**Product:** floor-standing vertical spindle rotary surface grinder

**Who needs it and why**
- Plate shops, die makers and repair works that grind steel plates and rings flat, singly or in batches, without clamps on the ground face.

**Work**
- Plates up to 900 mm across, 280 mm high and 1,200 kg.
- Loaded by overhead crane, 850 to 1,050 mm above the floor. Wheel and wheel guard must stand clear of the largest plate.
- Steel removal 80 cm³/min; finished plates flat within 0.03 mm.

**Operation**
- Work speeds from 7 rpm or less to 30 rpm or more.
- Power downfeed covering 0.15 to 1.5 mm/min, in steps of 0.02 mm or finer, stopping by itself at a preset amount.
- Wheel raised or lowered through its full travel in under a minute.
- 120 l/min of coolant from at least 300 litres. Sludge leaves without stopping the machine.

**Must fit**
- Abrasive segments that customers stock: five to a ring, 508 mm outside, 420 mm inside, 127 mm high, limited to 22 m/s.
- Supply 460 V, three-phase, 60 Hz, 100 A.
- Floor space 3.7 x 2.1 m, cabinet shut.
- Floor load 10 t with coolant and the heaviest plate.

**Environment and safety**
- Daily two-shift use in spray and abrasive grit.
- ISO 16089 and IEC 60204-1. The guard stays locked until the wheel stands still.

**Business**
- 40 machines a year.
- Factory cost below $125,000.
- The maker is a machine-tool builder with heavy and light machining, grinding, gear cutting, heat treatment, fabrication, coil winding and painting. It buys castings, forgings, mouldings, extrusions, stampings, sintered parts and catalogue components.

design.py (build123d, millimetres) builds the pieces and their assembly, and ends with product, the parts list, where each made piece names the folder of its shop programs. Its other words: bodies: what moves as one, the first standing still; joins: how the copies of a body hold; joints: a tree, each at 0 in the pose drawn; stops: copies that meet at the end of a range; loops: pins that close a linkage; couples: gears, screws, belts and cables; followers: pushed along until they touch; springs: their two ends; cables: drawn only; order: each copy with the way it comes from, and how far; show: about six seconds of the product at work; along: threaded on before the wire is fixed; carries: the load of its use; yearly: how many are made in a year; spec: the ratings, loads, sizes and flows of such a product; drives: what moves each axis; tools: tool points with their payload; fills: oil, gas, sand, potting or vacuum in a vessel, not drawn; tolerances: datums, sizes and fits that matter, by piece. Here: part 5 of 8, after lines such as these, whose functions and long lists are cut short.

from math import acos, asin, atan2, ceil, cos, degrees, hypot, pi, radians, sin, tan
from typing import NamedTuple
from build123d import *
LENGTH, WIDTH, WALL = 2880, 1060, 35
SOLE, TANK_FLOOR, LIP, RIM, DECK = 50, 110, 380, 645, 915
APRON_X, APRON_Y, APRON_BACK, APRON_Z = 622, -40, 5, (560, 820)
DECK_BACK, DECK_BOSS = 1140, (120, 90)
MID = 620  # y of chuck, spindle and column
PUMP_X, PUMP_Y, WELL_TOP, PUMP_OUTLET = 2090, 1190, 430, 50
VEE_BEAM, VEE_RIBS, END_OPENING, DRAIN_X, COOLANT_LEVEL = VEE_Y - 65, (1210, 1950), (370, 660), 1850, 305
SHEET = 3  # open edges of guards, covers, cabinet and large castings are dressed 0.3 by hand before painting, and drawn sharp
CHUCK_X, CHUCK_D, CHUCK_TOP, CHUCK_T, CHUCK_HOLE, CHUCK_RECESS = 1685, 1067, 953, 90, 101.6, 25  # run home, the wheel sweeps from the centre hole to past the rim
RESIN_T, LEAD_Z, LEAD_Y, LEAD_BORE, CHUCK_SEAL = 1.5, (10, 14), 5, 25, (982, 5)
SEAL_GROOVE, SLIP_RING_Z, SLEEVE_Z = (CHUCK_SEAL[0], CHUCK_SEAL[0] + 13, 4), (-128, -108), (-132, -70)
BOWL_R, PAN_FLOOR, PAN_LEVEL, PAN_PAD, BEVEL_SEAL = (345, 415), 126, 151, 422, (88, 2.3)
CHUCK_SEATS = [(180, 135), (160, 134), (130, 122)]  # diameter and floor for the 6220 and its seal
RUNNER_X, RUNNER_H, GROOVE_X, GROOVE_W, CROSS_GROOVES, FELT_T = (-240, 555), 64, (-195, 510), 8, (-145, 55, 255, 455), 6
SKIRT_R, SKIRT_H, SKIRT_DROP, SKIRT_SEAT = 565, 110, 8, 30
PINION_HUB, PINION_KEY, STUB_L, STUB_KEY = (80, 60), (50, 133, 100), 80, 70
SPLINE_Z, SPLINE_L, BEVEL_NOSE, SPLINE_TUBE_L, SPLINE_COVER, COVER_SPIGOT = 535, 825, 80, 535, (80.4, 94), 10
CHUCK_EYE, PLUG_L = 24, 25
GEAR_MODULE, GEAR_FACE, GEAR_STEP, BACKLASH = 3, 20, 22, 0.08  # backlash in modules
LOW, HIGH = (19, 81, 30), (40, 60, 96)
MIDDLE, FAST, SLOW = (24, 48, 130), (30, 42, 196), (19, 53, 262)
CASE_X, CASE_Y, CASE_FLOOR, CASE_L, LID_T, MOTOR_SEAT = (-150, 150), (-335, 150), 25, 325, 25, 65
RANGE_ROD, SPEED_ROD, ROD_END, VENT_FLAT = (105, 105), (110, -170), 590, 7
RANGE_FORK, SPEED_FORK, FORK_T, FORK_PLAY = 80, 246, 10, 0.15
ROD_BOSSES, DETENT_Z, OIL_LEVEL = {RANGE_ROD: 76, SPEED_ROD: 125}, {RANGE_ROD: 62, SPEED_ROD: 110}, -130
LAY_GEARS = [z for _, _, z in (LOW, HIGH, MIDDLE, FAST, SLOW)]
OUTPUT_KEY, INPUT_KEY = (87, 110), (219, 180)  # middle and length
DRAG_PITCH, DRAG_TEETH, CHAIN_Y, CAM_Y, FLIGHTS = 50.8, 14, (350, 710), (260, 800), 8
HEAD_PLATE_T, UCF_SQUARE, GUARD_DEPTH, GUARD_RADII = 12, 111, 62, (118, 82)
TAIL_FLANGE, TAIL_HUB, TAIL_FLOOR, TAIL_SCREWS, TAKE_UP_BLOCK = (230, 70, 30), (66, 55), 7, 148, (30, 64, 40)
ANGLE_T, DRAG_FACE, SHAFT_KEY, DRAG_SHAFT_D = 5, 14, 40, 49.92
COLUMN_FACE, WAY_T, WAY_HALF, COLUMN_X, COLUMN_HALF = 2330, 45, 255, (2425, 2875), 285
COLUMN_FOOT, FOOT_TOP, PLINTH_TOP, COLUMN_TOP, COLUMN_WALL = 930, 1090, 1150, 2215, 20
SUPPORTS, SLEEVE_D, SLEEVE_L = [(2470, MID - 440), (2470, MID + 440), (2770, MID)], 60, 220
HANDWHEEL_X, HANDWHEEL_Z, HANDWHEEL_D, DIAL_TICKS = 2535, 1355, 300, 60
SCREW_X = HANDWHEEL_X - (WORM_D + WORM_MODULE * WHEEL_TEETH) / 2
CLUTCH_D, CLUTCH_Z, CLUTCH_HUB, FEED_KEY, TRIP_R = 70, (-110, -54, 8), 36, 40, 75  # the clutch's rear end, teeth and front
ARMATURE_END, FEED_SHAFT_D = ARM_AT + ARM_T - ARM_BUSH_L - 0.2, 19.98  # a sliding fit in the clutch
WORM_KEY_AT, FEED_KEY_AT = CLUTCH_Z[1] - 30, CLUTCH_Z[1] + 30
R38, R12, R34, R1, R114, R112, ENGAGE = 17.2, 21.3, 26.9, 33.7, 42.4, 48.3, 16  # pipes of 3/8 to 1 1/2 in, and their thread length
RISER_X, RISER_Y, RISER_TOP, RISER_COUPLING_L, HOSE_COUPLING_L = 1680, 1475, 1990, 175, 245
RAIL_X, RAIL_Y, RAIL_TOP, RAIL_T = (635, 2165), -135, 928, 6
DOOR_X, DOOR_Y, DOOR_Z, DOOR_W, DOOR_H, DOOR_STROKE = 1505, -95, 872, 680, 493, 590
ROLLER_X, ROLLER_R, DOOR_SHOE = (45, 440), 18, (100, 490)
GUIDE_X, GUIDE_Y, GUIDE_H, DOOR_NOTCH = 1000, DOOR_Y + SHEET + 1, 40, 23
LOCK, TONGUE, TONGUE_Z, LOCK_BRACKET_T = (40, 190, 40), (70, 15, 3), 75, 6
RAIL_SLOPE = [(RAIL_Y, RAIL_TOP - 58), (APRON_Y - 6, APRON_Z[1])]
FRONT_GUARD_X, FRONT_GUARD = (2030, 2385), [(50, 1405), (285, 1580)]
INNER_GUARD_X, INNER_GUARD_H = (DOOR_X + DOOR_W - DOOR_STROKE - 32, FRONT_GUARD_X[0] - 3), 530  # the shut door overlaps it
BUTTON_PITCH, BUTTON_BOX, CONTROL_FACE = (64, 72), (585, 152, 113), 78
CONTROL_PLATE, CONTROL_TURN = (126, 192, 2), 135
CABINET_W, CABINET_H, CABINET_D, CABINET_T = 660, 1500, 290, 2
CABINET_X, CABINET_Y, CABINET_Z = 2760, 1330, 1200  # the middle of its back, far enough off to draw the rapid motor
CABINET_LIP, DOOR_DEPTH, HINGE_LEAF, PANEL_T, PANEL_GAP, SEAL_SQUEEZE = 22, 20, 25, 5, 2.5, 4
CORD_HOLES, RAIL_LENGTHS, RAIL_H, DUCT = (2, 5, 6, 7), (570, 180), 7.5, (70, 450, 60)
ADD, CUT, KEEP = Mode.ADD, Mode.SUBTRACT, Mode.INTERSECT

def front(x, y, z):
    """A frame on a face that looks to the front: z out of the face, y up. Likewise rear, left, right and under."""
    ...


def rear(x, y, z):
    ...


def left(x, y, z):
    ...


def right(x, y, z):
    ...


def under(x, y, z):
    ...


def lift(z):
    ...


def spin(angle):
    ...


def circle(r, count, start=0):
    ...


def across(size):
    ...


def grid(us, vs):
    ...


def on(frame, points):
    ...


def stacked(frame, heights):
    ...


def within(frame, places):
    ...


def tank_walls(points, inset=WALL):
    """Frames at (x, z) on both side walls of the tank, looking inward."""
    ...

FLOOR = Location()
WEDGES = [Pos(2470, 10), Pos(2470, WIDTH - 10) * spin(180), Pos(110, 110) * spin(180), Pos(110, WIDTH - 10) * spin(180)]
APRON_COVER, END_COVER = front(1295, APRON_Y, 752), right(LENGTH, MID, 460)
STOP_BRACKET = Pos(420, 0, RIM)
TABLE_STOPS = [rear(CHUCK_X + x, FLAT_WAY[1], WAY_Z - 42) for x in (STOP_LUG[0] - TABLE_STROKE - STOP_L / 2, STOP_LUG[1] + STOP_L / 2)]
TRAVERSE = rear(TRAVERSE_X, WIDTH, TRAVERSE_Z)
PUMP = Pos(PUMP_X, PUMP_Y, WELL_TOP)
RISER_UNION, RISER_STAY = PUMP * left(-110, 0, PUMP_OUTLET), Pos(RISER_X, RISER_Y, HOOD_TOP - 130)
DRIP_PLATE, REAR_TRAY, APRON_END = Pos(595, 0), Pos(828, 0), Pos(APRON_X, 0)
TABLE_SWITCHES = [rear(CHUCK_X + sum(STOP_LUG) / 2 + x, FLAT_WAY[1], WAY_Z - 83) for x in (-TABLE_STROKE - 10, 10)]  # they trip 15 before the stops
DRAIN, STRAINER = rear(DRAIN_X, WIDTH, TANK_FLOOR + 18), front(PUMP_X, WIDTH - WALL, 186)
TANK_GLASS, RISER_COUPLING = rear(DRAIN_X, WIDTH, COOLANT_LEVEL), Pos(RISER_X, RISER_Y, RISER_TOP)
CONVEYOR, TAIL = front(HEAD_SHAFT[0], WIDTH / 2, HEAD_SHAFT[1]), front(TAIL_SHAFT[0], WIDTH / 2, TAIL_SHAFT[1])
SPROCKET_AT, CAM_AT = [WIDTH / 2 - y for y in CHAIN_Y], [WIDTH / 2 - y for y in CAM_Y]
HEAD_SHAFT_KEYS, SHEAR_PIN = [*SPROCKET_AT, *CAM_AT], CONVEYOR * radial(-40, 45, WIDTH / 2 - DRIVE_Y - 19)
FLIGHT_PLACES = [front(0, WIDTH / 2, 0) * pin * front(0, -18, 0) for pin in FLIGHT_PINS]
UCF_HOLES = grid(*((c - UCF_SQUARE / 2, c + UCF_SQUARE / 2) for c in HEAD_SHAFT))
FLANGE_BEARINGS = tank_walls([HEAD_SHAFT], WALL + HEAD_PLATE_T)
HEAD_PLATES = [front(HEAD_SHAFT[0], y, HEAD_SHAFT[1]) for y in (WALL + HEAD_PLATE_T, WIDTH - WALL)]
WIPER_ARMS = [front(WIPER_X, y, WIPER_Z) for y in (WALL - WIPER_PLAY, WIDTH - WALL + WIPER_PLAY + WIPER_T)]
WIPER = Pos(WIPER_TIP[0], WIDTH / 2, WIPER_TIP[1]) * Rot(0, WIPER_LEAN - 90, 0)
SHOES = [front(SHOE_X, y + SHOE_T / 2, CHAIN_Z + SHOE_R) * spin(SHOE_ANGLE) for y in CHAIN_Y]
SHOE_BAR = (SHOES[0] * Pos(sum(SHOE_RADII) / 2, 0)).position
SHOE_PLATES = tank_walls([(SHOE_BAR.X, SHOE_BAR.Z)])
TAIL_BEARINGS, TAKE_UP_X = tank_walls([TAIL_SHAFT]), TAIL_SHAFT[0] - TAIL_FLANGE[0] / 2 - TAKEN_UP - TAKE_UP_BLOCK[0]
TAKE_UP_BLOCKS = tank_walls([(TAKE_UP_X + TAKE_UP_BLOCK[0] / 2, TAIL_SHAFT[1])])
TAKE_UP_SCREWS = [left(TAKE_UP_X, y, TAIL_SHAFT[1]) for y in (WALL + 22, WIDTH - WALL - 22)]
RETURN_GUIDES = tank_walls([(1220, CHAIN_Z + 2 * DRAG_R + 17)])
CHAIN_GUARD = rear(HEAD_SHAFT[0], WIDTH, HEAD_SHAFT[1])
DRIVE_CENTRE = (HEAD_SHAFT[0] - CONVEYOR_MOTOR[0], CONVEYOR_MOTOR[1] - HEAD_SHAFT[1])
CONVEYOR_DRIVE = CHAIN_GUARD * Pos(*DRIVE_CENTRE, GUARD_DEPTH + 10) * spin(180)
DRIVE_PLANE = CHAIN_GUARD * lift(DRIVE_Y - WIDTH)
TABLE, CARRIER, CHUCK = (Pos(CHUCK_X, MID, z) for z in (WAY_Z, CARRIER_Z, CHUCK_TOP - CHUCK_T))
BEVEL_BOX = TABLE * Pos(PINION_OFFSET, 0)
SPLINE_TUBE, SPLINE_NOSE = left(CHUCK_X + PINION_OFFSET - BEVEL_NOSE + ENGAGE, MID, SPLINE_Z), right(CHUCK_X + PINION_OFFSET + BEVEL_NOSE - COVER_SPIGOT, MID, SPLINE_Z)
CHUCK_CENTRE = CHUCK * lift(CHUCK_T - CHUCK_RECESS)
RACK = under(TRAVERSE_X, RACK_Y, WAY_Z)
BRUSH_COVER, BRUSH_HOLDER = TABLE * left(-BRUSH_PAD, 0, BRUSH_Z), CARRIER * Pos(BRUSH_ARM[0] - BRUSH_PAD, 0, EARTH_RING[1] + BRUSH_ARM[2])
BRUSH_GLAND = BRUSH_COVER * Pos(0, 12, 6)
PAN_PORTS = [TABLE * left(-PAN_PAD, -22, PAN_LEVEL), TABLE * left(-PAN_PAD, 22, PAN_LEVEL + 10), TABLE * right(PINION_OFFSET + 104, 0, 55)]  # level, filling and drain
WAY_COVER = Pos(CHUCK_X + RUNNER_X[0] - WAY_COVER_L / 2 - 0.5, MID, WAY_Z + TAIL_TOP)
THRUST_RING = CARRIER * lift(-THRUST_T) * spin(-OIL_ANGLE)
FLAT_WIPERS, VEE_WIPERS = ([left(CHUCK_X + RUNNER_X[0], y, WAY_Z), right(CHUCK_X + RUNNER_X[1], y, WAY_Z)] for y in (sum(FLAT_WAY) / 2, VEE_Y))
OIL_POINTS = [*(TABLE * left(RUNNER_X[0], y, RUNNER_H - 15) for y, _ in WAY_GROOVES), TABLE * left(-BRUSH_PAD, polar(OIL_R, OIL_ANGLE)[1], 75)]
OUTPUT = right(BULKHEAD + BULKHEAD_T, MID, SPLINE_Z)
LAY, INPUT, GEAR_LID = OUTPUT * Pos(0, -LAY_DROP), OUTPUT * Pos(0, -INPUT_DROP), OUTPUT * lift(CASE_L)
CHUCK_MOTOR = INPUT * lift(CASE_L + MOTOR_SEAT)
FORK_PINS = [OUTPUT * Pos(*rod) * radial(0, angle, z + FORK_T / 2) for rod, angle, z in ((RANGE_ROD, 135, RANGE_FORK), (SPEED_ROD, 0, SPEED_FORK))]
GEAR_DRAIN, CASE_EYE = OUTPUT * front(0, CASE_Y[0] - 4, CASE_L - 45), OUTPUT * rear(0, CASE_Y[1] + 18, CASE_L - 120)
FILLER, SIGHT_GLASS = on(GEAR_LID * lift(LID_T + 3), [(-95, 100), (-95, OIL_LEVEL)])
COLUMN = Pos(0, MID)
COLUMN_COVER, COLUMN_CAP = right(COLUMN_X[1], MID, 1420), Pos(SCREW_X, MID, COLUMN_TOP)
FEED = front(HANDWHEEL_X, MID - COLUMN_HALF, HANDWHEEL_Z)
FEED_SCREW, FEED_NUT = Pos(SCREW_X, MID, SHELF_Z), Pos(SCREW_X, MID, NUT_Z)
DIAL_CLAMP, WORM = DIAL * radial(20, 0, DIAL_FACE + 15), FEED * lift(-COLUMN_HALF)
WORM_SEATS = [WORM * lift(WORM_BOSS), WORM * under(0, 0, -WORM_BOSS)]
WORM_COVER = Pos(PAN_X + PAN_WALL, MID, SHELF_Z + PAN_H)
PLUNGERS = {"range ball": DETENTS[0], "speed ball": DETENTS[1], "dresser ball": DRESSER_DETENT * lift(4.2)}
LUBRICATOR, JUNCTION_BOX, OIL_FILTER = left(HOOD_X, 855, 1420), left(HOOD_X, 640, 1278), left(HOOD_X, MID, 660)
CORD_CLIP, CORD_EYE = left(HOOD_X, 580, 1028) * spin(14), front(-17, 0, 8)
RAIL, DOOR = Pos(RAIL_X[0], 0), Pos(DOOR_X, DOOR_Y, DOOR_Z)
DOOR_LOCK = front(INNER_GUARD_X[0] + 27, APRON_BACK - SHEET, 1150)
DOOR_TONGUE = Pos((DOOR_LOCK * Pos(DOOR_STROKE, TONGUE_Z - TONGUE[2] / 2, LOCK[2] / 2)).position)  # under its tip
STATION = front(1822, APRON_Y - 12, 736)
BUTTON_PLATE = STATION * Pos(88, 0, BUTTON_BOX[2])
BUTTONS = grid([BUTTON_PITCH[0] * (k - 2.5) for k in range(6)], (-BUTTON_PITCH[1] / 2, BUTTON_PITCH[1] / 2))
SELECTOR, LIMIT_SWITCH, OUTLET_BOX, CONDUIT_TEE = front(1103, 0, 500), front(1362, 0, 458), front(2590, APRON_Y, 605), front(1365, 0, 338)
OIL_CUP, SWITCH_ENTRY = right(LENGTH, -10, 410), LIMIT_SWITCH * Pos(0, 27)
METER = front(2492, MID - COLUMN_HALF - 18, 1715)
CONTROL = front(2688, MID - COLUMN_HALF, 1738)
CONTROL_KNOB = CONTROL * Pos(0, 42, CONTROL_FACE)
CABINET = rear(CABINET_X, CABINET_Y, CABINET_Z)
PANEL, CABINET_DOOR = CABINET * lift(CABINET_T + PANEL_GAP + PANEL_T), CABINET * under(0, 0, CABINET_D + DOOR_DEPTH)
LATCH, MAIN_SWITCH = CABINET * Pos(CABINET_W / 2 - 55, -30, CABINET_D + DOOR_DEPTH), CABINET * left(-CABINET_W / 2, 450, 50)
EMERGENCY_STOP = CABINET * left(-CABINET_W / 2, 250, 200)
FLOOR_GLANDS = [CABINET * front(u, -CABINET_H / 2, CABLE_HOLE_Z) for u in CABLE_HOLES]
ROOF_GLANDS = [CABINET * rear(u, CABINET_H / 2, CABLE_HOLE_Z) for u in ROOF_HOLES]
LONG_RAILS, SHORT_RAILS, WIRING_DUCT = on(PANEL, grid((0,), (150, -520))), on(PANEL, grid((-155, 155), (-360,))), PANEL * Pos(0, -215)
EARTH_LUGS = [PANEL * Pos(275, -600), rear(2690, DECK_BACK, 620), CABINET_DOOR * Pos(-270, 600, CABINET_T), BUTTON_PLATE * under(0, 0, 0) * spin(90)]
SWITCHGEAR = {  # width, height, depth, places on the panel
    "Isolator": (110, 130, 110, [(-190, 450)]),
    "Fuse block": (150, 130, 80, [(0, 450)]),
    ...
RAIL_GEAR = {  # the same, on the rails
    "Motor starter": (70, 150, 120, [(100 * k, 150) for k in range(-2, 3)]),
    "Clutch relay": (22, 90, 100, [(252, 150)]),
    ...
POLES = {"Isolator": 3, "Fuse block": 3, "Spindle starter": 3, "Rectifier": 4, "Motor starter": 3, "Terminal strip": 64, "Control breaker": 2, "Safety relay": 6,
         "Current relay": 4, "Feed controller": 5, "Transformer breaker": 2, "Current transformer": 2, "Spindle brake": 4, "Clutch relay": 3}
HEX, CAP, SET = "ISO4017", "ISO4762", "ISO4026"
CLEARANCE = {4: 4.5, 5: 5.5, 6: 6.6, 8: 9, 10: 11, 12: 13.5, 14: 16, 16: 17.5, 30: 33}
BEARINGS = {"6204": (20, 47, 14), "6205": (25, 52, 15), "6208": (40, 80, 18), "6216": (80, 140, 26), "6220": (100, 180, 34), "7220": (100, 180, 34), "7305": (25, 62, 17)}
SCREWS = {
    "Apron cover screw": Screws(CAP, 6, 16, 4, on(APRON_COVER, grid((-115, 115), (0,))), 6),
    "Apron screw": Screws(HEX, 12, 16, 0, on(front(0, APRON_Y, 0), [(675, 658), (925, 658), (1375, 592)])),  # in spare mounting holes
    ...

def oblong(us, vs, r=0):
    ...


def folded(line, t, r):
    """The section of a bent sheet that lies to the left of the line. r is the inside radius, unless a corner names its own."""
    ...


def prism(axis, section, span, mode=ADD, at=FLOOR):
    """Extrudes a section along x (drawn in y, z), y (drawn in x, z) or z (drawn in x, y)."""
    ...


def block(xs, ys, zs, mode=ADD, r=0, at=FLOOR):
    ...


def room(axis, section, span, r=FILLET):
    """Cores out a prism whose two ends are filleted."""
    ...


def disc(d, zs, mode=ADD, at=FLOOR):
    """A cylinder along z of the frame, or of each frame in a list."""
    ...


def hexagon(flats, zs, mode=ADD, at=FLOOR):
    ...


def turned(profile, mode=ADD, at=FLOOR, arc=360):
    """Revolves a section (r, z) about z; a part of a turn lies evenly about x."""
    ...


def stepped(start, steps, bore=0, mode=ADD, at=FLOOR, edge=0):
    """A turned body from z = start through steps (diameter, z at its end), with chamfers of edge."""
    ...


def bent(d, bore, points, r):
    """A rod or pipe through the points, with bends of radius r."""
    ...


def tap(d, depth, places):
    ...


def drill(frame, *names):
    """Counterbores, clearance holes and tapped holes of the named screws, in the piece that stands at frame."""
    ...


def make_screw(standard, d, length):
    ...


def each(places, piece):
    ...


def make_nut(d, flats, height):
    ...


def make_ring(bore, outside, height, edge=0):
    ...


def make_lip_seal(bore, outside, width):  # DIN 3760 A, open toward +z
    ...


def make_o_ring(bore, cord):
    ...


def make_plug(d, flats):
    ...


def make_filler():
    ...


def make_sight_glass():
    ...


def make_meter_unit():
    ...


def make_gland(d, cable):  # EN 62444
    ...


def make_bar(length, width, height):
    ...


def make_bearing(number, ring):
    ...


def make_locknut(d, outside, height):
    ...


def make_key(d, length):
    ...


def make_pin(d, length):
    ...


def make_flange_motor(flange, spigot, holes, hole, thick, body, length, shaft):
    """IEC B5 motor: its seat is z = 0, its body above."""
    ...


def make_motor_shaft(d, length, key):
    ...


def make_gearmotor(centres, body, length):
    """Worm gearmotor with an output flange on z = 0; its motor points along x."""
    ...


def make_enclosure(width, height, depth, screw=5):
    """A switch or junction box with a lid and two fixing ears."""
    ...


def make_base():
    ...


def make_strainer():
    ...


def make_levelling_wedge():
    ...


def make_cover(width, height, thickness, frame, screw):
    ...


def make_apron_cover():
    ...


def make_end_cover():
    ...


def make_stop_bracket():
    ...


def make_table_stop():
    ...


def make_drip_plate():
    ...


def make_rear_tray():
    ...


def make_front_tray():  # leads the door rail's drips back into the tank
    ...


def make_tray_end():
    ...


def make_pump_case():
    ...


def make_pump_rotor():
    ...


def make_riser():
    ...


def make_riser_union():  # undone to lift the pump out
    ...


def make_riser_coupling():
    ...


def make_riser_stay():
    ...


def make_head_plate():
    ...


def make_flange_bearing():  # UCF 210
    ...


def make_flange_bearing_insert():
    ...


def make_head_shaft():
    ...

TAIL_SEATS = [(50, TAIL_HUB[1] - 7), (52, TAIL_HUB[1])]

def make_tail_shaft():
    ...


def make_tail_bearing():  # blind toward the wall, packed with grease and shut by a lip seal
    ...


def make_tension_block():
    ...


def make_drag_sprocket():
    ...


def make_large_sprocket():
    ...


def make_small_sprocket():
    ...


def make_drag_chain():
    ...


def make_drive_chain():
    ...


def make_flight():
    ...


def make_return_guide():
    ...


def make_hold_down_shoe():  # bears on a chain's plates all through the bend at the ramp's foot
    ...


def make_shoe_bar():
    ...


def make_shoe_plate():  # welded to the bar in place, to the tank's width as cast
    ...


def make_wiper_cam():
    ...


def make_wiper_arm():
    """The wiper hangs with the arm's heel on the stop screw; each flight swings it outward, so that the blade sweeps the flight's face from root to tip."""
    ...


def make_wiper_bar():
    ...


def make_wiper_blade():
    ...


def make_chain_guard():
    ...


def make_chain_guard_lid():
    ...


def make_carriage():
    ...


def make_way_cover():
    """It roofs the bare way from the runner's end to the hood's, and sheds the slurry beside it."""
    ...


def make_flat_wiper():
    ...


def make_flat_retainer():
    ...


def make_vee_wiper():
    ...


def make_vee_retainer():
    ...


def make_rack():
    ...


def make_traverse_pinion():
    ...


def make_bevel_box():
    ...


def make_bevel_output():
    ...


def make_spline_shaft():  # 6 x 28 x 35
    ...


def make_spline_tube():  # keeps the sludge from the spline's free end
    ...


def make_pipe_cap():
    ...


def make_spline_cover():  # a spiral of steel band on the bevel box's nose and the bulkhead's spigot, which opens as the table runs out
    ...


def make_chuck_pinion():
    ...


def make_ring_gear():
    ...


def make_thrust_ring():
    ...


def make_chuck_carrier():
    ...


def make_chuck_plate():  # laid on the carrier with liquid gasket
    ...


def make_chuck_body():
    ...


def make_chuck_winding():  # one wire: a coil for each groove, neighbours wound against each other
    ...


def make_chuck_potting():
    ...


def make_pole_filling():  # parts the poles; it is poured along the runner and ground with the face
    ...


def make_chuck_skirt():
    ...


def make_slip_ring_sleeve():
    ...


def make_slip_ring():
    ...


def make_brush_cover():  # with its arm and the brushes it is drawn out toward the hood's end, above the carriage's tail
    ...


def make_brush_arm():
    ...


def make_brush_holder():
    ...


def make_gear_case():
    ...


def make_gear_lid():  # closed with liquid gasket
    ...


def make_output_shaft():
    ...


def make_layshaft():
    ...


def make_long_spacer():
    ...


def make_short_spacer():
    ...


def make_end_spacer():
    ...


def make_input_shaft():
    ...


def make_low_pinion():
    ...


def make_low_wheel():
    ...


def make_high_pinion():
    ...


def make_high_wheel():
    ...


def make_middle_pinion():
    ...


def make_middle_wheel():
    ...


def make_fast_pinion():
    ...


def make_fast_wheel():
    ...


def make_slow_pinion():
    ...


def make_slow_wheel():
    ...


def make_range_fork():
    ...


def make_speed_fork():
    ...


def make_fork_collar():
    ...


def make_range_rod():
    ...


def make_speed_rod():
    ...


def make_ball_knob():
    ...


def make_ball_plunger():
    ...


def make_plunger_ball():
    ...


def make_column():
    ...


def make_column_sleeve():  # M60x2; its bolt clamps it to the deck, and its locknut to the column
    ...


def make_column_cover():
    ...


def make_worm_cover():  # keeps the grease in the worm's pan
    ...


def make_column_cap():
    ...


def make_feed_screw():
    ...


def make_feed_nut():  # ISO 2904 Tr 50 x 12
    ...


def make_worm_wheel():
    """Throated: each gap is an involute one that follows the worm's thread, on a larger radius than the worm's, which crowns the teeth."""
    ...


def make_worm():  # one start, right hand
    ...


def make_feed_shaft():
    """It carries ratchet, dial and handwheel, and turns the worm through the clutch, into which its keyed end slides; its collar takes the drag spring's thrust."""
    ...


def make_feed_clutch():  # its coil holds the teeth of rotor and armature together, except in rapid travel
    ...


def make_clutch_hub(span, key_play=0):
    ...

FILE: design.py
def make_door_rail():
    with BuildPart() as p:
        prism("x", folded([(RAIL_Y, RAIL_TOP), *RAIL_SLOPE, (APRON_BACK, APRON_Z[1])], RAIL_T, 8), (0, RAIL_X[1] - RAIL_X[0]))
        drill(RAIL, "Rail screw", "Door switch screw")
    return p.part


def make_inner_guard():  # stands behind the open door, and closes the front between the shut door and the front guard
    (first, last), face = INNER_GUARD_X, APRON_BACK - SHEET
    with BuildPart() as p:
        prism("z", folded([(first, APRON_Y + 2), (first, face), (last, face), (last, FRONT_GUARD[0][0])], SHEET, 5), (0, INNER_GUARD_H))
        drill(lift(APRON_Z[1] + RAIL_T), "Lock screw")
    return p.part


def make_door_lock():  # it holds the tongue until its coil is fed
    width, height, depth = LOCK
    with BuildPart() as p:
        block(across(width), across(height), (0, depth), r=4)
        block(across(TONGUE[1] + 2), across(TONGUE[2] + 2), (-3, width), CUT, at=right(0, TONGUE_Z, depth / 2) * spin(90))
        drill(DOOR_LOCK, "Lock screw")
    return p.part


def make_door_tongue():
    length, width, thick = TONGUE
    with BuildPart() as p:
        block((0, length), across(width), (0, thick), r=3)
        block((5, 13), across(8), (0, thick), CUT)
        drill(DOOR_TONGUE, "Tongue screw")
    return p.part


def make_lock_bracket():
    edge, back = DOOR_X + DOOR_W - DOOR_TONGUE.position.X, DOOR_Y + SHEET - DOOR_TONGUE.position.Y
    with BuildPart() as p:
        prism("z", [(edge - 60, back), (edge, back), (72, -14, 8), (72, 10, 4), (32, 10, 4), (32, -22, 8)], (-LOCK_BRACKET_T, 0))
        drill(DOOR_TONGUE, "Tongue screw")
    return p.part


def make_door():
    with BuildPart() as p:
        prism("z", folded([(0, 58), (0, 0), (DOOR_W, 0)], SHEET, 12), (0, DOOR_H))
        block((0, 18), (0, 58), (0, DOOR_NOTCH), CUT)  # passes the guide
    return p.part


def make_door_shoe():
    return make_bar(DOOR_SHOE[1] - DOOR_SHOE[0], DOOR_Y - RAIL_Y - RAIL_T - 0.2, 10)


def make_door_guide():  # behind the door's lower edge, so that a blow from inside can't tip it off the rail
    return make_bar(RAIL_X[1] - GUIDE_X, RAIL_T, GUIDE_H)


def make_door_stop():
    return make_bar(20, 15, 15)


HANDLE_D, HANDLE_PATH, HANDLE_BEND = 12, [(0, 0, 0), (0, -48, 0), (0, -48, 150), (0, 0, 150)], 34


def make_door_handle():
    with BuildPart() as p:
        bent(HANDLE_D, 0, HANDLE_PATH, HANDLE_BEND)
    return p.part


def make_roller_bracket():
    with BuildPart() as p:
        prism("z", [(-22, -16, 8), (22, -16, 8), (7, 75, 5), (-7, 75, 5)], (0, 25))
        disc(10, (0, 25), CUT)
    return p.part


def make_door_roller():
    rail = DOOR_Y - RAIL_Y
    with BuildPart() as p:
        stepped(25.2, [(2 * ROLLER_R + 10, rail - RAIL_T - 0.2), (2 * ROLLER_R, rail + 0.2), (2 * ROLLER_R + 10, 44.8)], 12)
    return p.part


def make_lubricator():
    with BuildPart() as p:
        block(across(190), (0, 115), (-75, 66), r=14, at=rear(0, 0, 0))
        block(across(200), (0, 120), (66, 76), r=14, at=rear(0, 0, 0))
        block(across(120), (12, 96), (76, 142), r=10, at=rear(0, 0, 0))
        disc(28, (142, 178), at=rear(0, 0, 40))
        block(across(234), (48, 72), (0, 4), r=5)
        drill(LUBRICATOR, "Lubricator screw")
    return p.part


def make_cord_clip():
    with BuildPart() as p:
        block((CORD_EYE.position.X - 3, 7), across(14), (0, 2), r=1)
        disc(15, across(12), at=CORD_EYE)
        disc(11.5, across(12), CUT, CORD_EYE)
        drill(CORD_CLIP, "Cord clip screw")
    return p.part


def make_oil_filter():
    with BuildPart() as p:
        add(make_enclosure(60, 70, 40, 4))
        block(across(30), (-40, -10), (30, 100), r=4)
        stepped(-62, [(26, -10), (44, 25), (36, 108)], at=rear(0, 0, 82))
        hexagon(26, (90, 122), at=Pos(0, -50))
    return p.part


# ---------------------------------------------------------------- controls
BOX_ENTRIES = [front(-77, -BUTTON_BOX[1] / 2, 38), right(BUTTON_BOX[0] / 2, 39, 28)]


def button_box_casting():
    width, height, depth = BUTTON_BOX
    middle = (STATION.inverse() * BUTTON_PLATE).position.X
    with BuildPart() as p:
        prism("y", [(-width / 2, 0), (width / 2, 0), (width / 2, depth), (8 - width / 2, depth, 14)], across(height))
        room("z", oblong((middle - 183, middle + 183), across(116), 8), (8, depth + 10), 5)
        room("z", oblong((-270, -112), across(130), 8), (-10, depth - 10), 5)
    return p.part


def make_button_box():
    with BuildPart() as p:
        add(button_box_casting())
        disc(22, (-30, 0), CUT, BOX_ENTRIES)
        drill(STATION, "Button box screw", "Button plate screw")
    return p.part


def make_button_plate():
    with BuildPart() as p:
        add(make_cover(400, 148, SHEET, BUTTON_PLATE, "Button plate screw"))
        disc(30.5, (0, SHEET), CUT, on(FLOOR, BUTTONS))
        disc(6, (-SHEET, 0), CUT, within(BUTTON_PLATE, EARTH_LUGS[3:]))  # for the earth stud
    return p.part


def make_push_button():
    with BuildPart() as p:
        turned([(0, -45), (15.2, -45), (15.2, 0), (20, 0), (20, 8), (16, 12), (13, 12), (13, 22, 5), (0, 22)])
    return p.part


def make_emergency_stop():  # IEC 60947-5-5, for a 22 mm hole
    with BuildPart() as p:
        turned([(0, -45), (10, -45), (10, -12), (11, -12), (11, 1), (14.5, 1), (14.5, 18), (20, 18), (20, 32, 8), (0, 32)])
    return p.part


def make_selector():
    with BuildPart() as p:
        add(make_enclosure(88, 100, 58))
        disc(38, (58, 66))
        disc(12.1, (45, 66), CUT)
    return p.part


def make_turn_counter():
    with BuildPart() as p:
        add(make_enclosure(72, 72, 60))
        block(across(44), (2, 22), (59, 60), CUT, 2)
        disc(9, (60, 63), at=on(FLOOR, grid((-16, 0, 16), (-16,))))
    return p.part


def make_pointer_knob(d):
    with BuildPart() as p:
        turned([(0, -15), (6, -15), (6, 0), (d / 2, 0), (d / 2 - 2, 16, 4), (0, 16)])
        block(across(8), (-d / 2 - 6, d / 4), (2, 22), r=3)
    return p.part


def make_limit_switch():
    with BuildPart() as p:
        add(make_enclosure(64, 124, 58))
        block((-48, -20), (35, 75), (8, 46), r=6)
        block((-44, -30), (45, 88), (46, 52), r=6)
        disc(22, (44, 60), at=Pos(-37, 84))
    return p.part


def make_conduit_tee():
    with BuildPart() as p:
        block(across(120), across(38), (0, 40), r=16)
        disc(28, across(160), at=right(0, 0, 22))
        disc(28, (0, 57), at=rear(0, 0, 22))
        block(across(66), (-34, 0), (0, 4), r=5)
        drill(CONDUIT_TEE, "Conduit tee screw")
    return p.part


def make_oil_cup():
    with BuildPart() as p:
        disc(R34, (-ENGAGE, 42))
        disc(30, (-20, 46), at=left(0, 0, 32))
        stepped(-70, [(46, 22), (38, 70), (44, 92)], at=rear(-42, 0, 32))
    return p.part


def make_load_meter():
    with BuildPart() as p:
        block(across(96), across(112), (0, 16), r=6)
        block(across(82), across(88), (16, 34), r=8)
        drill(METER, "Meter screw")
    return p.part


def make_meter_window():
    with BuildPart() as p:
        prism("z", [(-34, -8), (34, -8), (34, 40, 28), (-34, 40, 28)], (0, 2))
    return p.part


def make_chuck_control():
    with BuildPart() as p:
        block(across(150), across(216), (0, CONTROL_FACE - 10), r=4)
        block(across(156), across(222), (CONTROL_FACE - 10, CONTROL_FACE + 8), r=5)
        block(*map(across, CONTROL_PLATE[:2]), (CONTROL_FACE - CONTROL_PLATE[2], CONTROL_FACE + 8), CUT, 4)
        for x in (-34, 34):
            block(across(44), across(5), (0, 8), CUT, 2.5, Pos(x, 104, CONTROL_FACE))  # vents
        block(across(30), across(258), (0, 4), r=6)
        disc(12.1, (-20, 0), CUT, CONTROL.inverse() * CONTROL_KNOB)
        drill(CONTROL, "Control screw")
    return p.part


def make_control_face():
    """With its scale of holding power, lamp, toggle, riveted blanking plate and slotted corner screws."""
    width, height, t = CONTROL_PLATE
    knob = (CONTROL * lift(CONTROL_FACE)).inverse() * CONTROL_KNOB
    with BuildPart() as p:
        block(across(width - 1), across(height - 1), (-t, 0), r=4)
        turned([(0, 0), (11, 0), (11, 16, 8), (0, 16)], at=Pos(-26, -28))
        stepped(0, [(11, 7), (5, 22)], at=Pos(26, -28))
        hexagon(14, (0, 3), at=Pos(26, -28))
        block(across(102), across(32), (0, 1), r=1, at=Pos(0, -59))
        for rivet in on(Pos(0, -59), grid(across(95), across(25))):
            turned([(0, 0), (2, 0), (2, 2, 0.8), (0, 2)], at=rivet)
        for corner in grid(across(width - 14), across(height - 14)):
            turned([(0, 0), (4.5, 0), (4.5, 3, 2), (0, 3)], at=Pos(*corner))
            block(across(1.2), across(10), (1.5, 3), CUT, at=Pos(*corner))
        for k in range(-10, 11):
            block(across(1), (36, 41), (-0.4, 0), CUT, at=knob * spin(CONTROL_TURN * k / 10))
        disc(12.1, (-t, 0), CUT, knob)
    return p.part


def make_fluted_knob():
    with BuildPart() as p:
        turned([(0, -15), (6, -15), (6, 0), (27, 0), (26, 18), (4, 25), (0, 25)])
        disc(12, (3, 25), CUT, on(FLOOR, circle(30, 12, 15)))
        for k in range(12):
            prism("y", [(6, 17), (25, 17), (25, 20), (6, 25)], across(2), at=spin(30 * k))
        block(across(8), (20, 34), (2, 14), r=3)
    return p.part


def make_cabinet():
    w = CABINET_W / 2
    with BuildPart() as p:
        prism("y", folded([(CABINET_LIP - w, CABINET_D), (-w, CABINET_D), (-w, 0), (w, 0), (w, CABINET_D), (w - CABINET_LIP, CABINET_D)], CABINET_T, CABINET_T), across(CABINET_H))
        disc(22.5, (-CABINET_T, 0), CUT, within(CABINET, [MAIN_SWITCH, EMERGENCY_STOP]))
        drill(CABINET, "Cabinet screw")
    return p.part


def cabinet_end(side, d, glands):
    """Roof (side 1) or floor (side -1), welded between the walls, with a lip for the door's seal."""
    h, t = side * CABINET_H / 2, CABINET_T
    with BuildPart() as p:
        prism("x", folded([(h, t), (h, CABINET_D), (h - side * CABINET_LIP, CABINET_D)][::side], t, t), across(CABINET_W - 2 * CABINET_LIP))
        w = CABINET_W / 2 - t
        prism("y", [(-w, t, t), (w, t, t), (w, CABINET_D - 2 * t), (-w, CABINET_D - 2 * t)], sorted((h, h - side * t)))
        disc(d, (-t, 0), CUT, within(CABINET, glands))
    return p.part


def make_cabinet_roof():
    return cabinet_end(1, 40.5, ROOF_GLANDS)


def make_cabinet_floor():
    return cabinet_end(-1, 25.5, FLOOR_GLANDS)


def make_cabinet_door():
    w, h, t = CABINET_W / 2, CABINET_H / 2, CABINET_T
    with BuildPart() as p:
        prism("y", folded([(-w, DOOR_DEPTH), (-w, 0), (w, 0), (w, DOOR_DEPTH)], t, t), (2 * t - h, h - 2 * t))
        prism("x", folded([(-h, DOOR_DEPTH), (-h, 0), (h, 0), (h, DOOR_DEPTH)], t, t), (2 * t - w, w - 2 * t))
        disc(20, (-t, 0), CUT, within(CABINET_DOOR, [LATCH]))
        disc(6, (-t, 0), CUT, within(CABINET_DOOR, EARTH_LUGS[2:3]))
    return p.part


def make_door_seal():  # drawn at its free height
    span = (CABINET_T, DOOR_DEPTH + SEAL_SQUEEZE)
    with BuildPart() as p:
        block(across(CABINET_W - 14), across(CABINET_H - 14), span, r=14)
        block(across(CABINET_W - 38), across(CABINET_H - 38), span, CUT, 2)
    return p.part


PANEL_SCREWS = ("Switchgear screw", "Mounting rail screw", "Duct screw")


def make_cabinet_panel():
    with BuildPart() as p:
        block(across(CABINET_W - 60), across(CABINET_H - 80), (-PANEL_T, 0), r=10)
        drill(PANEL, "Cabinet screw", *PANEL_SCREWS)
        disc(6, (-PANEL_T, 0), CUT, within(PANEL, EARTH_LUGS[:1]))
    return p.part


def stand_off(length):  # M16 into the casting, M12 for the cabinet
    with BuildPart() as p:
        hexagon(36, (-length, 0))
        turned([(0, -20), (6.5, -20), (8, -18.5), (8, -4), (6.5, -4), (6.5, 0), (0, 0)], at=lift(-length))
        tap(12, SCREWS["Cabinet screw"].depth, [FLOOR])
    return p.part


def make_cabinet_post():
    return stand_off(CABINET_Y - DECK_BACK)


def make_cabinet_stay():
    return stand_off(CABINET_Y - MID - COLUMN_HALF)


def make_hinge_half(side):
    """Weld-on hinge: side -1 carries pin and stop and sits on the cabinet, side 1 on the door."""
    span = sorted((0, 50 * side))
    with BuildPart() as p:
        disc(16, span, at=rear(0, 0, 0))
        block((2, HINGE_LEAF), span, sorted((3 * side, 15 * side)))
        if side < 0:
            prism("z", [(-22, -50), (9, -50), (9, 0), (-10, 0), (-10, 20), (-22, 20)], (-21, -15))
        disc(8.05 + 0.05 * side, (0, 30), CUT if side > 0 else ADD, rear(0, 0, 0))
    return p.part


def make_latch_housing():
    with BuildPart() as p:
        stepped(-16, [(20, 0), (34, 6)], 12.1)
    return p.part


def make_cabinet_handle():
    with BuildPart() as p:
        stepped(-28, [(12, 6), (18, 36)])
        block(across(20), (-110, 14), (26, 40), r=8)
        disc(16, (40, 43))  # key cylinder
        block(across(2), across(9), (28, 43), CUT)
    return p.part


def make_latch_tongue():
    lip = -DOOR_DEPTH - CABINET_T
    with BuildPart() as p:
        prism("x", [(-13, lip - 6), (13, lip - 6), (13, lip - 5), (3, lip), (-3, lip), (-13, lip - 5)], (0, 48))  # its ramps draw the door onto the seal
        prism("y", [(40, lip), (48, lip - 4.5), (48, lip)], across(26), CUT)
        disc(26, (lip - 6, lip - 3))
        disc(20, (lip - 3, -16.1))
        disc(12, (lip - 6, 0), CUT)
    return p.part


def make_isolator_plate():
    with BuildPart() as p:
        block(across(64), across(64), (0, 4), r=6)
        disc(22, (-12, 0))
        disc(10.1, (-12, 4), CUT)
    return p.part


def make_isolator_handle():
    with BuildPart() as p:
        disc(48, (4.1, 14))
        block(across(16), (-26, 44), (8, 32), r=6)
        disc(10, (4, 20), CUT)
    return p.part


def make_mounting_rail(length):  # EN 60715, 35 x 7.5
    with BuildPart() as p:
        prism("x", folded([(-17.5, RAIL_H - 1), (-13.5, RAIL_H - 1), (-13.5, 0), (13.5, 0), (13.5, RAIL_H - 1), (17.5, RAIL_H - 1)], 1, 0.5), across(length))
        disc(CLEARANCE[5], (0, 1), CUT, on(FLOOR, grid(across(length - 20), (0,))))
    return p.part


def make_wiring_duct():
    width, length, height = DUCT
    with BuildPart() as p:
        block(across(width), across(length), (0, height))
        block(across(width - 4), across(length), (2, height), CUT)
        with Locations(lift(height)), GridLocations(0, 25, 1, 17):
            Box(width, 8, 2 * height - 24, mode=CUT)
        drill(WIRING_DUCT, "Duct screw")
    return p.part


def make_earth_lug():
    with BuildPart() as p:
        block(across(14), (-28, 7), (0, 2), r=4)
        block(across(9), (-28, -12), (0, 7))
        disc(6.6, (0, 2), CUT)
    return p.part


def terminal_screws(width, height, level, poles):
    """A row of sunk clamp screws along the upper and the lower edge of a device."""
    pitch = width / poles
    d = min(12, 0.6 * pitch)
    disc(d, (-4, 0), CUT, on(lift(level), grid([pitch * (k + 0.5) - width / 2 for k in range(poles)], across(height - d - 4))))


def make_switchgear(name):
    width, height, depth, places = SWITCHGEAR[name]
    shoulder = 0.6 * depth
    with BuildPart() as p:
        if name == "Transformer":  # core, coil and terminal boards
            block(across(width), across(height - 10), (0, shoulder))
            prism("y", oblong(across(2 * width / 3), (0, depth), 25), across(0.6 * height))
            block(across(width - 30), across(height), (20, shoulder - 20))
        elif name == "Rectifier":  # with its finned heat sink in front
            block(across(width), across(height), (0, shoulder), r=3)
            with Locations(lift(depth / 2)), GridLocations(width / 12, 0, 11, 1):
                Box(4, 0.7 * height, depth)
        elif name == "Fuse block":  # three cartridges, each shut in its carrier
            block(across(width), across(height), (0, shoulder), r=3)
            for k in (-1, 0, 1):
                block(across(width / 3 - 6), across(0.7 * height), (0, depth), r=3, at=Pos(k * width / 3, 0))
        else:
            block(across(width), across(height), (0, shoulder), r=3)
            block(across(width - 8), across(0.6 * height), (0, depth), r=3)
        if name != "Transformer":
            terminal_screws(width, height, shoulder, POLES[name])
        block(across(24), across(height + 32), (0, 5), r=4)
        disc(5.5, (0, 5), CUT, on(FLOOR, grid((0,), across(height + 16))))
        if name == "Isolator":
            disc(10.1, (-105, 0), CUT, within(PANEL * Pos(*places[0]), [MAIN_SWITCH]))
    return p.part


def switchgear(name):
    return each(on(PANEL, SWITCHGEAR[name][3]), make_switchgear(name))


def make_rail_gear(name):
    width, height, depth, _ = RAIL_GEAR[name]
    with BuildPart() as p:
        block(across(width), across(height), (3, RAIL_H + 0.7 * depth), r=2)
        block(across(width - 4), across(0.6 * height), (RAIL_H, RAIL_H + depth), r=2)
        terminal_screws(width, height, RAIL_H + 0.7 * depth, POLES[name])
        block(across(width), across(31), (0, RAIL_H), CUT)
        block(across(width), across(35), (RAIL_H - 1, RAIL_H), CUT)
    return p.part


def rail_gear(name):
    return each(on(PANEL, RAIL_GEAR[name][3]), make_rail_gear(name))


if __name__ == "__main__":
    assembly = Compound(children=[
        FLOOR * make_base(),  # Base-1
        *each(WEDGES, make_levelling_wedge()),  # Levelling wedge
        APRON_COVER * make_apron_cover(),  # Apron cover-1
        END_COVER * make_end_cover(),  # End cover-1
        STOP_BRACKET * make_stop_bracket(),  # Stop bracket-1
        *each(TABLE_STOPS, make_table_stop()),  # Table stop
        DRIP_PLATE * make_drip_plate(),  # Drip plate-1
        REAR_TRAY * make_rear_tray(),  # Rear tray-1
        APRON_END * make_front_tray(),  # Front tray-1
        APRON_END * make_tray_end(),  # Tray end-1
        OIL_CUP * make_oil_cup(),  # Oil cup-1
        PUMP * make_pump_case(),  # Pump-1
        PUMP * make_pump_rotor(),  # Pump rotor-1
        STRAINER * make_strainer(),  # Strainer-1

        DRAIN * make_plug(R1, 27),  # Tank plug-1
        *each(TABLE_SWITCHES, make_enclosure(26, 36, 40)),  # Table switch
        Pos(RISER_X, RISER_Y, WELL_TOP + PUMP_OUTLET) * make_riser(),  # Riser-1
        RISER_COUPLING * make_riser_coupling(),  # Riser coupling-1
        RISER_UNION * make_riser_union(),  # Riser union-1
        RISER_STAY * make_riser_stay(),  # Riser stay-1
        *each(HEAD_PLATES, make_head_plate()),  # Head plate
        *each(FLANGE_BEARINGS, make_flange_bearing()),  # Flange bearing
        *each(FLANGE_BEARINGS, make_flange_bearing_insert()),  # Flange bearing insert
        *each(tank_walls(UCF_HOLES, WALL + HEAD_PLATE_T + 16), make_nut(14, 21, 12.8)),  # Flange bearing nut
        CONVEYOR * make_head_shaft(),  # Head shaft-1
        *each(stacked(CONVEYOR, HEAD_SHAFT_KEYS), make_key(50, SHAFT_KEY)),  # Conveyor key
        *each(stacked(TAIL, SPROCKET_AT), make_key(50, SHAFT_KEY)),  # Conveyor key
        *each(stacked(CONVEYOR, SPROCKET_AT), make_drag_sprocket()),  # Drag sprocket
        *each(stacked(TAIL, SPROCKET_AT), make_drag_sprocket()),  # Drag sprocket
        *each(stacked(CONVEYOR, CAM_AT), make_wiper_cam()),  # Wiper cam
        TAIL * make_tail_shaft(),  # Tail shaft-1
        *each(TAIL_BEARINGS, make_tail_bearing()),  # Tail bearing
        *each([*(at * lift(TAIL_FLOOR) for at in TAIL_BEARINGS), FEED_SCREW * lift(-40)], make_ring(40, 50.06, 40)),  # Journal bush
        *each([at * lift(TAIL_SEATS[0][1]) for at in TAIL_BEARINGS], make_lip_seal(40, 52, 7)),  # Tail seal
        *each(TAKE_UP_BLOCKS, make_tension_block()),  # Tension block
        *each(TAKE_UP_SCREWS, make_nut(12, 18, 10.8)),  # Tension nut
        *each([front(0, y, 0) for y in CHAIN_Y], make_drag_chain()),  # Drag chain
        *each(FLIGHT_PLACES, make_flight()),  # Flight
        *each(RETURN_GUIDES, make_return_guide()),  # Return guide
        *each(SHOES, make_hold_down_shoe()),  # Hold down shoe
        rear(SHOE_BAR.X, WALL + 3, SHOE_BAR.Z) * make_shoe_bar(),  # Shoe bar-1
        *each(SHOE_PLATES, make_shoe_plate()),  # Shoe plate
        *each(WIPER_ARMS, make_wiper_arm()),  # Wiper arm
        WIPER * make_wiper_bar(),  # Wiper bar-1
        WIPER * lift(10) * make_wiper_blade(),  # Wiper blade-1
        CHAIN_GUARD * make_chain_guard(),  # Chain guard-1
        CHAIN_GUARD * lift(GUARD_DEPTH) * make_chain_guard_lid(),  # Chain guard lid-1
        DRIVE_PLANE * spin(180) * make_large_sprocket(),  # Large sprocket-1
        DRIVE_PLANE * Pos(*DRIVE_CENTRE) * spin(180) * make_small_sprocket(),  # Small sprocket-1
        DRIVE_PLANE * make_drive_chain(),  # Drive chain-1
        SHEAR_PIN * make_pin(6, 80),  # Shear pin-1
        CONVEYOR_DRIVE * make_gearmotor(50, 124, 270),  # Conveyor gearmotor-1
        CONVEYOR_DRIVE * make_motor_shaft(25, 60, 32),  # Conveyor motor shaft-1
        CONVEYOR_DRIVE * lift(-40) * make_key(25, 32),  # Short key-1
        TRAVERSE * make_gearmotor(63, 150, 340),  # Traverse gearmotor-1
        TRAVERSE * make_motor_shaft(25, STUB_L, STUB_KEY),  # Traverse motor shaft-1
        TRAVERSE * lift(STUB_KEY / 2 + 4 - STUB_L) * make_key(25, STUB_KEY),  # Long key-1
        TRAVERSE * make_traverse_pinion(),  # Traverse pinion-1
        *each(stacked(TRAVERSE, (VEE_BEAM - WIDTH, -50)), make_ring(45, 55.06, 50)),  # Traverse bush
        TABLE * make_carriage(),  # Carriage-1
        RACK * make_rack(),  # Rack-1
        *each(FLAT_WIPERS, make_flat_wiper()),  # Flat wiper
        *each([at * lift(FELT_T) for at in FLAT_WIPERS], make_flat_retainer()),  # Flat retainer
        *each(VEE_WIPERS, make_vee_wiper()),  # Vee wiper
        *each([at * lift(FELT_T) for at in VEE_WIPERS], make_vee_retainer()),  # Vee retainer
        *each(OIL_POINTS, make_meter_unit()),  # Oil meter
        *each([WAY_COVER * spin(180), WAY_COVER], make_way_cover()),  # Way cover
        BEVEL_BOX * lift(BEVEL_SEAL[1] / 2) * make_o_ring(80, 3),  # Bevel seal-1
        BEVEL_BOX * make_bevel_box(),  # Bevel box-1
        SPLINE_TUBE * make_spline_tube(),  # Spline tube-1
        SPLINE_TUBE * lift(SPLINE_TUBE_L) * make_pipe_cap(),  # Spline cap-1
        SPLINE_NOSE * make_spline_cover(),  # Spline cover-1
        BEVEL_BOX * make_bevel_output(),  # Bevel output-1
        OUTPUT * make_spline_shaft(),  # Spline shaft-1
        OUTPUT * lift(-STUB_L / 2) * make_key(25, STUB_KEY),  # Long key-2
        BEVEL_BOX * lift(PINION_KEY[1]) * make_key(*PINION_KEY[::2]),  # Pinion key-1
        BEVEL_BOX * lift(138) * make_chuck_pinion(),  # Chuck pinion-1
        THRUST_RING * make_thrust_ring(),  # Thrust ring-1
        TABLE * lift(CHUCK_SEATS[-1][1]) * make_lip_seal(100, 130, 12),  # Chuck bearing seal-1
        CARRIER * lift(-55) * make_bearing("6220", "inner"),  # Chuck bearing inner-1
        CARRIER * lift(-55) * make_bearing("6220", "outer"),  # Chuck bearing outer-1
        BRUSH_COVER * make_brush_cover(),  # Brush cover-1
        BRUSH_HOLDER * make_brush_arm(),  # Brush arm-1
        BRUSH_HOLDER * make_brush_holder(),  # Brush holder-1
        BRUSH_GLAND * make_gland(20, 12),  # Brush gland-1
        CARRIER * make_chuck_carrier(),  # Chuck carrier-1
        CARRIER * make_ring_gear(),  # Ring gear-1
        CARRIER * make_slip_ring_sleeve(),  # Slip ring sleeve-1
        *each(stacked(CARRIER, SLIP_RING_Z), make_slip_ring()),  # Slip ring
        CHUCK * make_chuck_plate(),  # Chuck plate-1
        CHUCK * make_chuck_body(),  # Chuck body-1
        CHUCK_CENTRE * make_screw(SET, CHUCK_EYE, PLUG_L),  # Chuck plug-1
        CHUCK * make_chuck_potting(),  # Chuck potting-1
        CHUCK * lift(SEAL_GROOVE[2] / 2) * make_o_ring(*CHUCK_SEAL),  # Chuck seal-1
        CHUCK * lift(CHUCK_T - SKIRT_DROP) * make_chuck_skirt(),  # Chuck skirt-1
        CHUCK * make_chuck_winding(),  # Chuck winding-1
        CHUCK * make_pole_filling(),  # Pole filling-1
        OUTPUT * make_gear_case(),  # Gear case-1
        GEAR_LID * make_gear_lid(),  # Gear lid-1
        OUTPUT * make_output_shaft(),  # Output shaft-1
        LAY * make_layshaft(),  # Layshaft-1
        INPUT * make_input_shaft(),  # Input shaft-1
        OUTPUT * lift(7) * make_bearing("6208", "inner"),  # Socket bearing inner-1
        OUTPUT * lift(7) * make_bearing("6208", "outer"),  # Socket bearing outer-1
        INPUT * lift(CASE_L) * make_bearing("6208", "inner"),  # Socket bearing inner-2
        INPUT * lift(CASE_L) * make_bearing("6208", "outer"),  # Socket bearing outer-2
        OUTPUT * lift(CASE_L) * make_bearing("6205", "inner"),  # Gear bearing inner-1
        OUTPUT * lift(CASE_L) * make_bearing("6205", "outer"),  # Gear bearing outer-1
        *each(stacked(LAY, (10, CASE_L)), make_bearing("6205", "inner")),  # Gear bearing inner
        *each(stacked(LAY, (10, CASE_L)), make_bearing("6205", "outer")),  # Gear bearing outer
        INPUT * lift(11) * make_bearing("6204", "inner"),  # Input bearing inner-1
        INPUT * lift(11) * make_bearing("6204", "outer"),  # Input bearing outer-1
        *each([OUTPUT, INPUT * under(0, 0, CASE_L + 55)], make_lip_seal(40, 62, 7)),  # Shaft seal
        *each([GEAR_LID * under(*rod, LID_T) for rod in ROD_BOSSES], make_lip_seal(12, 22, 6)),  # Rod seal
        *each([GEAR_DRAIN, *PAN_PORTS[1:]], make_plug(R12, 19)),  # Oil drain plug
        FILLER * make_filler(),  # Oil filler-1
        *each([SIGHT_GLASS, TANK_GLASS, PAN_PORTS[0]], make_sight_glass()),  # Sight glass
        OUTPUT * lift(OUTPUT_KEY[0]) * make_key(35, OUTPUT_KEY[1]),  # Output key-1
        *each(stacked(LAY * lift(GEAR_FACE / 2), LAY_GEARS), make_key(30, GEAR_FACE - 2)),  # Layshaft key
        *each(stacked(LAY * lift(GEAR_FACE), (LOW[2], MIDDLE[2], FAST[2])), make_long_spacer()),  # Long spacer
        LAY * lift(HIGH[2] + GEAR_FACE) * make_short_spacer(),  # Short spacer-1
        LAY * lift(SLOW[2] + GEAR_FACE) * make_end_spacer(),  # End spacer-1
        INPUT * lift(INPUT_KEY[0]) * make_key(25, INPUT_KEY[1]),  # Input key-1
        LAY * lift(LOW[2]) * make_low_pinion(),  # Low pinion-1
        LAY * lift(HIGH[2]) * make_high_pinion(),  # High pinion-1
        LAY * lift(MIDDLE[2]) * make_middle_wheel(),  # Middle wheel-1
        LAY * lift(FAST[2]) * make_fast_wheel(),  # Fast wheel-1
        LAY * lift(SLOW[2]) * make_slow_wheel(),  # Slow wheel-1
        OUTPUT * lift(LOW[2]) * make_low_wheel(),  # Low wheel-1
        OUTPUT * lift(LOW[2]) * make_high_wheel(),  # High wheel-1
        INPUT * lift(FAST[2] - GEAR_STEP) * make_middle_pinion(),  # Middle pinion-1
        INPUT * lift(FAST[2]) * make_fast_pinion(),  # Fast pinion-1
        INPUT * lift(FAST[2] - GEAR_STEP) * make_slow_pinion(),  # Slow pinion-1
        INPUT * lift(SPEED_FORK + FORK_T + FORK_PLAY) * make_fork_collar(),  # Fork collar-1
        OUTPUT * lift(RANGE_FORK) * make_range_fork(),  # Range fork-1
        INPUT * lift(SPEED_FORK) * make_speed_fork(),  # Speed fork-1
        OUTPUT * Pos(*RANGE_ROD) * make_range_rod(),  # Range rod-1
        OUTPUT * Pos(*SPEED_ROD) * make_speed_rod(),  # Speed rod-1
        OUTPUT * Pos(*RANGE_ROD, ROD_END - 15) * make_ball_knob(),  # Ball knob-1
        OUTPUT * Pos(*SPEED_ROD, ROD_END - 15) * make_ball_knob(),  # Ball knob-2
        *each(PLUNGERS.values(), make_ball_plunger()),  # Ball plunger
        *each(PLUNGERS.values(), make_plunger_ball()),  # Plunger ball
        *each([at * lift(-14) for at in FORK_PINS], make_pin(4, 28)),  # Fork pin
        CHUCK_MOTOR * make_flange_motor(250, 180, 215, 14.5, 12, 220, 330, 28),  # Chuck motor-1
        CHUCK_MOTOR * make_motor_shaft(28, 60, 50),  # Chuck motor shaft-1
        CHUCK_MOTOR * lift(-31) * make_key(28, 50),  # Chuck motor key-1
        COLUMN * make_column(),  # Column-1
        *each(on(lift(DECK), SUPPORTS), make_column_sleeve()),  # Column sleeve
        *each(on(lift(FOOT_TOP), SUPPORTS), make_locknut(SLEEVE_D, 80, 11)),  # Sleeve locknut
        COLUMN_COVER * make_column_cover(),  # Column cover-1
        COLUMN_CAP * make_column_cap(),  # Column cap-1
        COLUMN_CAP * make_ring(30, 36.05, 20),  # Cap bush-1
        FEED_SCREW * make_feed_screw(),  # Feed screw-1
        FEED_NUT * make_feed_nut(),  # Feed nut-1
        FEED_SCREW * make_ring(40.2, 68, 9.5),  # Thrust bearing seat-1
        FEED_SCREW * lift(9.5) * make_ring(40, 68, 9.5),  # Thrust bearing washer-1
        FEED_SCREW * lift(-51.1) * make_locknut(40, 58, 11),  # Feed locknut-1
        Pos(SCREW_X, MID, HANDWHEEL_Z) * make_key(40, 40),  # Hub key-1
        Pos(SCREW_X, MID, HANDWHEEL_Z) * make_worm_wheel(),  # Worm wheel-1
        WORM * make_worm(),  # Worm-1
        *each([at * lift(-BEARINGS["7305"][2]) for at in WORM_SEATS], make_bearing("7305", "inner")),  # Worm bearing inner
        *each([at * lift(-BEARINGS["7305"][2]) for at in WORM_SEATS], make_bearing("7305", "outer")),  # Worm bearing outer
        *each(WORM_SEATS, make_locknut(25, 36, 9)),  # Worm locknut
        WORM_COVER * make_worm_cover(),  # Worm cover-1
        FEED * make_feed_clutch(),  # Feed clutch-1
        FEED * make_clutch_hub((CLUTCH_Z[0], CLUTCH_Z[1] - 0.1)),  # Clutch rotor-1
        FEED * make_clutch_hub((CLUTCH_Z[1], ARMATURE_END), key_play=0.06),  # Clutch armature-1
        *each(stacked(FEED, (WORM_KEY_AT, FEED_KEY_AT)), make_key(20, FEED_KEY)),  # Clutch key
        FEED * make_feed_shaft(),  # Feed shaft-1
